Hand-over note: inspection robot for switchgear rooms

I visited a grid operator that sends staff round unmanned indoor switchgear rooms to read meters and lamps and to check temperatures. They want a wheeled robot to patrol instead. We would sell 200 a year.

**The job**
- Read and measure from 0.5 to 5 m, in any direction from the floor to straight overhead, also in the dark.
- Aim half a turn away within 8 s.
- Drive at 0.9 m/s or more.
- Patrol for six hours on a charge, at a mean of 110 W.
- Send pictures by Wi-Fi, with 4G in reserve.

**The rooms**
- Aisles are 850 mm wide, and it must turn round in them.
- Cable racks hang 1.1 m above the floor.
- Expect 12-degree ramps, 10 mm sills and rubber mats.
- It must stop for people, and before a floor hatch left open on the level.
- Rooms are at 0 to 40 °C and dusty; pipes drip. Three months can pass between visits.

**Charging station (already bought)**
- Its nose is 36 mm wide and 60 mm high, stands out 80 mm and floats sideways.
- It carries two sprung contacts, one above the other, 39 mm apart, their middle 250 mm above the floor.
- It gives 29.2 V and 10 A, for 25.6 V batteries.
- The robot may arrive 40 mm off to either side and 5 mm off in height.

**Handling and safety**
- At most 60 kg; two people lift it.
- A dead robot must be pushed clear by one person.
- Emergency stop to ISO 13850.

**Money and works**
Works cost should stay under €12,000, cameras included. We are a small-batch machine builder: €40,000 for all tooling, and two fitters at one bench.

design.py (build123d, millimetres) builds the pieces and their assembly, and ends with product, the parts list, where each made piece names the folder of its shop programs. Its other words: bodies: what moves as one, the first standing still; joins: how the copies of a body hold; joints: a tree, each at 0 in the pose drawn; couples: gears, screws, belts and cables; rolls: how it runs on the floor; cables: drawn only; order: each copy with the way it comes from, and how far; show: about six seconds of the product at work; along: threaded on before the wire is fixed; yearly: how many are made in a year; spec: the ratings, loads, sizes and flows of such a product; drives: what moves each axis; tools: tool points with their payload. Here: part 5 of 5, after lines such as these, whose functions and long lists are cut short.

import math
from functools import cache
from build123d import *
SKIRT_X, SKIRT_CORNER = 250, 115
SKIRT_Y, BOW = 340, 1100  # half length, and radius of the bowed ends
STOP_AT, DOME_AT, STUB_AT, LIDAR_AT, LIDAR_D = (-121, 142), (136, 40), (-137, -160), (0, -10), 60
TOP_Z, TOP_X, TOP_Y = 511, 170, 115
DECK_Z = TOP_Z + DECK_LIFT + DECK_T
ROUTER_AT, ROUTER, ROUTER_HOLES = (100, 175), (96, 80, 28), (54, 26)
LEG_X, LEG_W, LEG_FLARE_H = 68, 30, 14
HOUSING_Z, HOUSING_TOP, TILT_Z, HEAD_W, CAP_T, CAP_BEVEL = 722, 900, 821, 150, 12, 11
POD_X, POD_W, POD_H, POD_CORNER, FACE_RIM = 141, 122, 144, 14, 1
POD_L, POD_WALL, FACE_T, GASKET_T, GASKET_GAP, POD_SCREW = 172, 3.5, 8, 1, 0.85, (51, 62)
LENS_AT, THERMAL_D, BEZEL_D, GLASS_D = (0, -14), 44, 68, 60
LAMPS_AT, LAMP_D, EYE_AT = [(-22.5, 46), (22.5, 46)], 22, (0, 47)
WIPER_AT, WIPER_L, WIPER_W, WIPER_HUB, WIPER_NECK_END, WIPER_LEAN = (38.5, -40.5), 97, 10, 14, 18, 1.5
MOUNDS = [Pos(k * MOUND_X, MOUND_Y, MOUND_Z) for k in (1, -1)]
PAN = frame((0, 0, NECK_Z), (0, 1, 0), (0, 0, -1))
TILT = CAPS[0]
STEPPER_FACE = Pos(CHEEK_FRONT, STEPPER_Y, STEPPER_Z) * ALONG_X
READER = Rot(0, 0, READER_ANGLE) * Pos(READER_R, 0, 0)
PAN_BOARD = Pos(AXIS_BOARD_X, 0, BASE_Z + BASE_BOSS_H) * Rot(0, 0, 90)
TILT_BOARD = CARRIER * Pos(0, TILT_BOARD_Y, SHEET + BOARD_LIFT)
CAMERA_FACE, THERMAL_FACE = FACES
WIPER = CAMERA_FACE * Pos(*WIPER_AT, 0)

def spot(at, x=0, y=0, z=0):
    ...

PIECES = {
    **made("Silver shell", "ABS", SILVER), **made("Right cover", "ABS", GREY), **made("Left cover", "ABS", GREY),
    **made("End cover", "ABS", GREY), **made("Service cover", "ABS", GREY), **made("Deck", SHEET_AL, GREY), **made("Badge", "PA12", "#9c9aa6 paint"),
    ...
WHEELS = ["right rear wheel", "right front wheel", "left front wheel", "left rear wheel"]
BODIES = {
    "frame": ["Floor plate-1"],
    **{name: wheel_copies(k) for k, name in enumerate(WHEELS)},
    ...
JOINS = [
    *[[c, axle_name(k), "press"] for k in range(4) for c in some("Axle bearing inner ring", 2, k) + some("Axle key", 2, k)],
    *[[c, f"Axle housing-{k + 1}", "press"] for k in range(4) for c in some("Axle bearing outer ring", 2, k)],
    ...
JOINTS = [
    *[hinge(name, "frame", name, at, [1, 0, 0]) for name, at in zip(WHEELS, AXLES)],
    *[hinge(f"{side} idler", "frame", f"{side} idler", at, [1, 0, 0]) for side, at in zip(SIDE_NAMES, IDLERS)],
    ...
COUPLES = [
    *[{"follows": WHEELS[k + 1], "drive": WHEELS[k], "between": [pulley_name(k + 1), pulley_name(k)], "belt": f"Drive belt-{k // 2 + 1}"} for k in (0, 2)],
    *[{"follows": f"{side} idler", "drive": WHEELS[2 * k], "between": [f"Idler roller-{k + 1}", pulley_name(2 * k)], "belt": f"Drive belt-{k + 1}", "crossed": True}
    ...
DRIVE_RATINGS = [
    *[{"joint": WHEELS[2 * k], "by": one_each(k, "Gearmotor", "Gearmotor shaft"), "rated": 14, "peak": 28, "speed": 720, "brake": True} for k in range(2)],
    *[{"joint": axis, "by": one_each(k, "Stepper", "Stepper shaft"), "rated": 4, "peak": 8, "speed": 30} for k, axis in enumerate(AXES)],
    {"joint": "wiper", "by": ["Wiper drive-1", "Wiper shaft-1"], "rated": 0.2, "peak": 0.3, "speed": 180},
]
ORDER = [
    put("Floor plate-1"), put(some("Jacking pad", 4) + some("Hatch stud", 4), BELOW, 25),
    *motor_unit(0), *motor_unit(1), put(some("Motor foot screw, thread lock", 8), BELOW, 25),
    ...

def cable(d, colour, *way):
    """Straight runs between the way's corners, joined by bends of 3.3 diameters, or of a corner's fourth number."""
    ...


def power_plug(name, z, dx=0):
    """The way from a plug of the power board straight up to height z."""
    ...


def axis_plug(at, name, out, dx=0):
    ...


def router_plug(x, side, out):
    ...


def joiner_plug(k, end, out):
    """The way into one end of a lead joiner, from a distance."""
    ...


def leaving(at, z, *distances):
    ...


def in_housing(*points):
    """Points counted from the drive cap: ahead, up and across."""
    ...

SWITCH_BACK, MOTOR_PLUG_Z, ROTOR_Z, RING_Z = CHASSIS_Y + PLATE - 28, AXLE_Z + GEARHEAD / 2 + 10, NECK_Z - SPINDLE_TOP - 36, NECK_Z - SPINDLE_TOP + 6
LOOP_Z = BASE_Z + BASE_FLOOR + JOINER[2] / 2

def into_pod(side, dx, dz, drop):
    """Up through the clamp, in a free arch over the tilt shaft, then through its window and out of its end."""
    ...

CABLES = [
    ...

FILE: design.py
    cable(3, "black", (LIDAR_AT[0] - 3, LIDAR_AT[1], TOP_Z), (LIDAR_AT[0] - 3, LIDAR_AT[1], 470), *power_plug("lidar", 425)[::-1]),
    cable(4, "blue", (LIDAR_AT[0] + 3, LIDAR_AT[1], TOP_Z), (LIDAR_AT[0] + 3, LIDAR_AT[1], 460), (111, 80, 340), (111, 80, 300), *router_plug(11, -1, 16)),
    *[cable(3, "black", *leaving(at, -14, 80), (ROUTER_AT[0] + x, 238, high), *router_plug(x, 1, 19)) for at, x, high in zip(MOUNDS, (32, -32), (380, 432))],
    cable(3, "black", (*STUB_AT, DECK_Z - 12), (*STUB_AT, 480), (-60, 40, 480), (89, 238, 450), *router_plug(-11, 1, 19)),
    # up the right leg of the bridge to the pan board and the joiners
    cable(3.5, "grey", *power_plug("head", 385), (LEG_X, 60, 385), (LEG_X, 3, 440), (LEG_X, 3, 621), *axis_plug(PAN_BOARD, "in", 14.4)[::-1]),
    cable(3.5, "blue", *router_plug(32, -1, 16)[::-1], (126, 70, 300), (LEG_X + 2, -2.5, 420), (LEG_X + 2, -2.5, 622), (67, -30, 620), *joiner_plug(0, 1, 14)),
    cable(3.5, "blue", *router_plug(11, 1, 19)[::-1], (111, 238, 270), (90, 70, 300), (LEG_X - 2, -2.5, 410), (LEG_X - 2, -2.5, 622), (64, -28, 622), *joiner_plug(1, 1, 18)),
    # from there to the pan unit, with slack to plug them while the head is held above its base
    cable(3, "blue", *joiner_plug(0, -1, 76)[::-1], (-56, 54, LOOP_Z), (-24, 54, LOOP_Z), (-24, -1.2, LOOP_Z), (-1.8, -1.2, LOOP_Z), (-1.8, -1.2, ROTOR_Z)),
    cable(3, "blue", *joiner_plug(1, -1, 71)[::-1], (-51, 49, LOOP_Z), (-29, 49, LOOP_Z), (-29, -26, LOOP_Z), (1.8, -26, LOOP_Z), (1.8, -1.2, LOOP_Z), (1.8, -1.2, ROTOR_Z)),
    cable(3, "grey", *axis_plug(PAN_BOARD, "out", 12), (19, 57, 616), (-30, 57, 612), (-18, 30, 606), (0, 18, LOOP_Z), (0, 2.1, LOOP_Z), (0, 2.1, ROTOR_Z)),
    cable(3, "black", *leaving(PAN * STEPPER_FACE, -58, 12), (-56, -43, 610), (-20, -54, 610), (15, -50, 620), *axis_plug(PAN_BOARD, "stepper", 13.4)[::-1]),
    cable(2, "black", spot(PAN * READER, 4.5, 0, 6), spot(PAN * READER, 16, 0, 6), (40, -54, 646), (40, -54, 628), (-20, -44, 618), (0, -14, 616),
          *axis_plug(PAN_BOARD, "angle", 9.4)[::-1]),
    # in the tilt housing
    cable(3, "grey", "head", (-3, 3, RING_Z), *in_housing((-3, -79, 63), (-3, -79, 106)), *axis_plug(TILT_BOARD, "in", 13.4)[::-1]),
    cable(3, "black", "head", *leaving(TILT * STEPPER_FACE, -58, 20), *in_housing((-51, -26, 36), (-36, -16, 56), (-38, -16, 106)), *axis_plug(TILT_BOARD, "stepper", 13.4)[::-1]),
    cable(2, "black", "head", spot(TILT * READER, 4.5, 0, 6), spot(TILT * READER, 13, 0, 6), *in_housing((-40, -24, 34), (-22, -18, 60), (-16, -18, 103)),
          *axis_plug(TILT_BOARD, "angle", 10.4)[::-1]),
    cable(3, "blue", "head", (3, -2, RING_Z), (3, -2, 743.5), (-4, -32, 740), *joiner_plug(2, -1, 21)),
    cable(3, "blue", "head", (-1, -3, RING_Z), (-1, -3, 747), (-4, -38, 743), *joiner_plug(3, -1, 27)),
    # into the pods
    cable(3, "blue", "head", *joiner_plug(2, 1, 27)[::-1], *into_pod(1, 2.5, 0, 80), (110, 0, TILT_Z), (110, 38, TILT_Z), (POD_X, 38, TILT_Z - 4),
          spot(CAMERA_FACE, 0, LENS_AT[1] + 10, -FACE_T - 103)),
    cable(3, "blue", "head", *joiner_plug(3, 1, 31)[::-1], *into_pod(-1, -2.5, -1.5, 78), (-110, 0, TILT_Z - 1.5), (-110, 36, TILT_Z), (-POD_X, 36, TILT_Z - 4),
          spot(THERMAL_FACE, 0, LENS_AT[1] + 10, -FACE_T - 99)),
    cable(3, "black", "head", *axis_plug(TILT_BOARD, "lamps", 15), *in_housing((-47, -58, 107)), *into_pod(1, 0.5, 3.3, 58), (108, 0, TILT_Z + 3.3), (POD_X - 22.5, -20, 867),
          *leaving(CAMERA_FACE * Pos(*LAMPS_AT[0], 0), -20, 20)[::-1]),
    cable(2, "black", "pods", *leaving(CAMERA_FACE * Pos(LAMPS_AT[0][0] + 6, LAMPS_AT[0][1], 0), -20, 10), *leaving(CAMERA_FACE * Pos(*LAMPS_AT[1], 0), -20, 10)[::-1]),
    cable(2, "black", "head", *axis_plug(TILT_BOARD, "wiper", 12), *in_housing((-53.5, -66, 104)), *into_pod(1, 1, -3.5, 50), (108, 0, TILT_Z - 3.5), (108, 24, 785),
          (POD_X + WIPER_AT[0], 24, 780.5), spot(WIPER, z=-FACE_T - 48)),
    cable(2, "black", "head", *axis_plug(TILT_BOARD, "light", 9), *in_housing((-47.5, -53, 101)), *into_pod(-1, -2.5, 2.5, 53), (-108, 0, TILT_Z + 2.5), (-112, -20, 868),
          *leaving(THERMAL_FACE * Pos(*EYE_AT, 0), -16, 20)[::-1]),
]
product = {
    "name": "Wheeled substation inspection robot",
    "yearly": 200,
    "pieces": PIECES,
    "bodies": BODIES,
    "joins": JOINS,
    "joints": JOINTS,
    "couples": COUPLES,
    "drives": DRIVE_RATINGS,
    "rolls": {"along": [0, -1, 0], "wheels": [[name, f"Tyre-{k + 1}"] for k, name in enumerate(WHEELS)]},
    "tools": [{"on": "Zoom camera-1", "at": spot(CAMERA_FACE, *LENS_AT, -FACE_T - 3), "payload_kg": 0}],
    "cables": CABLES,
    "order": ORDER,
    "show": [{"move": {"roll": 400}, "seconds": 1.5}, {"move": {"pan": 60, "tilt": 30}, "seconds": 1.2}, {"move": {"pan": -60, "tilt": -60}, "seconds": 1.5},
             {"move": {"pan": 0, "tilt": 0}, "seconds": 1}, {"move": {"wiper": 85}, "seconds": 0.5}, {"move": {"wiper": 0}, "seconds": 0.5},
             {"light": True, "seconds": 0.5}],
    "spec": {"grams": 50000, "size": [2 * SKIRT_X, 2 * SKIRT_Y, HOUSING_TOP], "volts": 25.6, "watts": 110, "run_hours": 6},
}
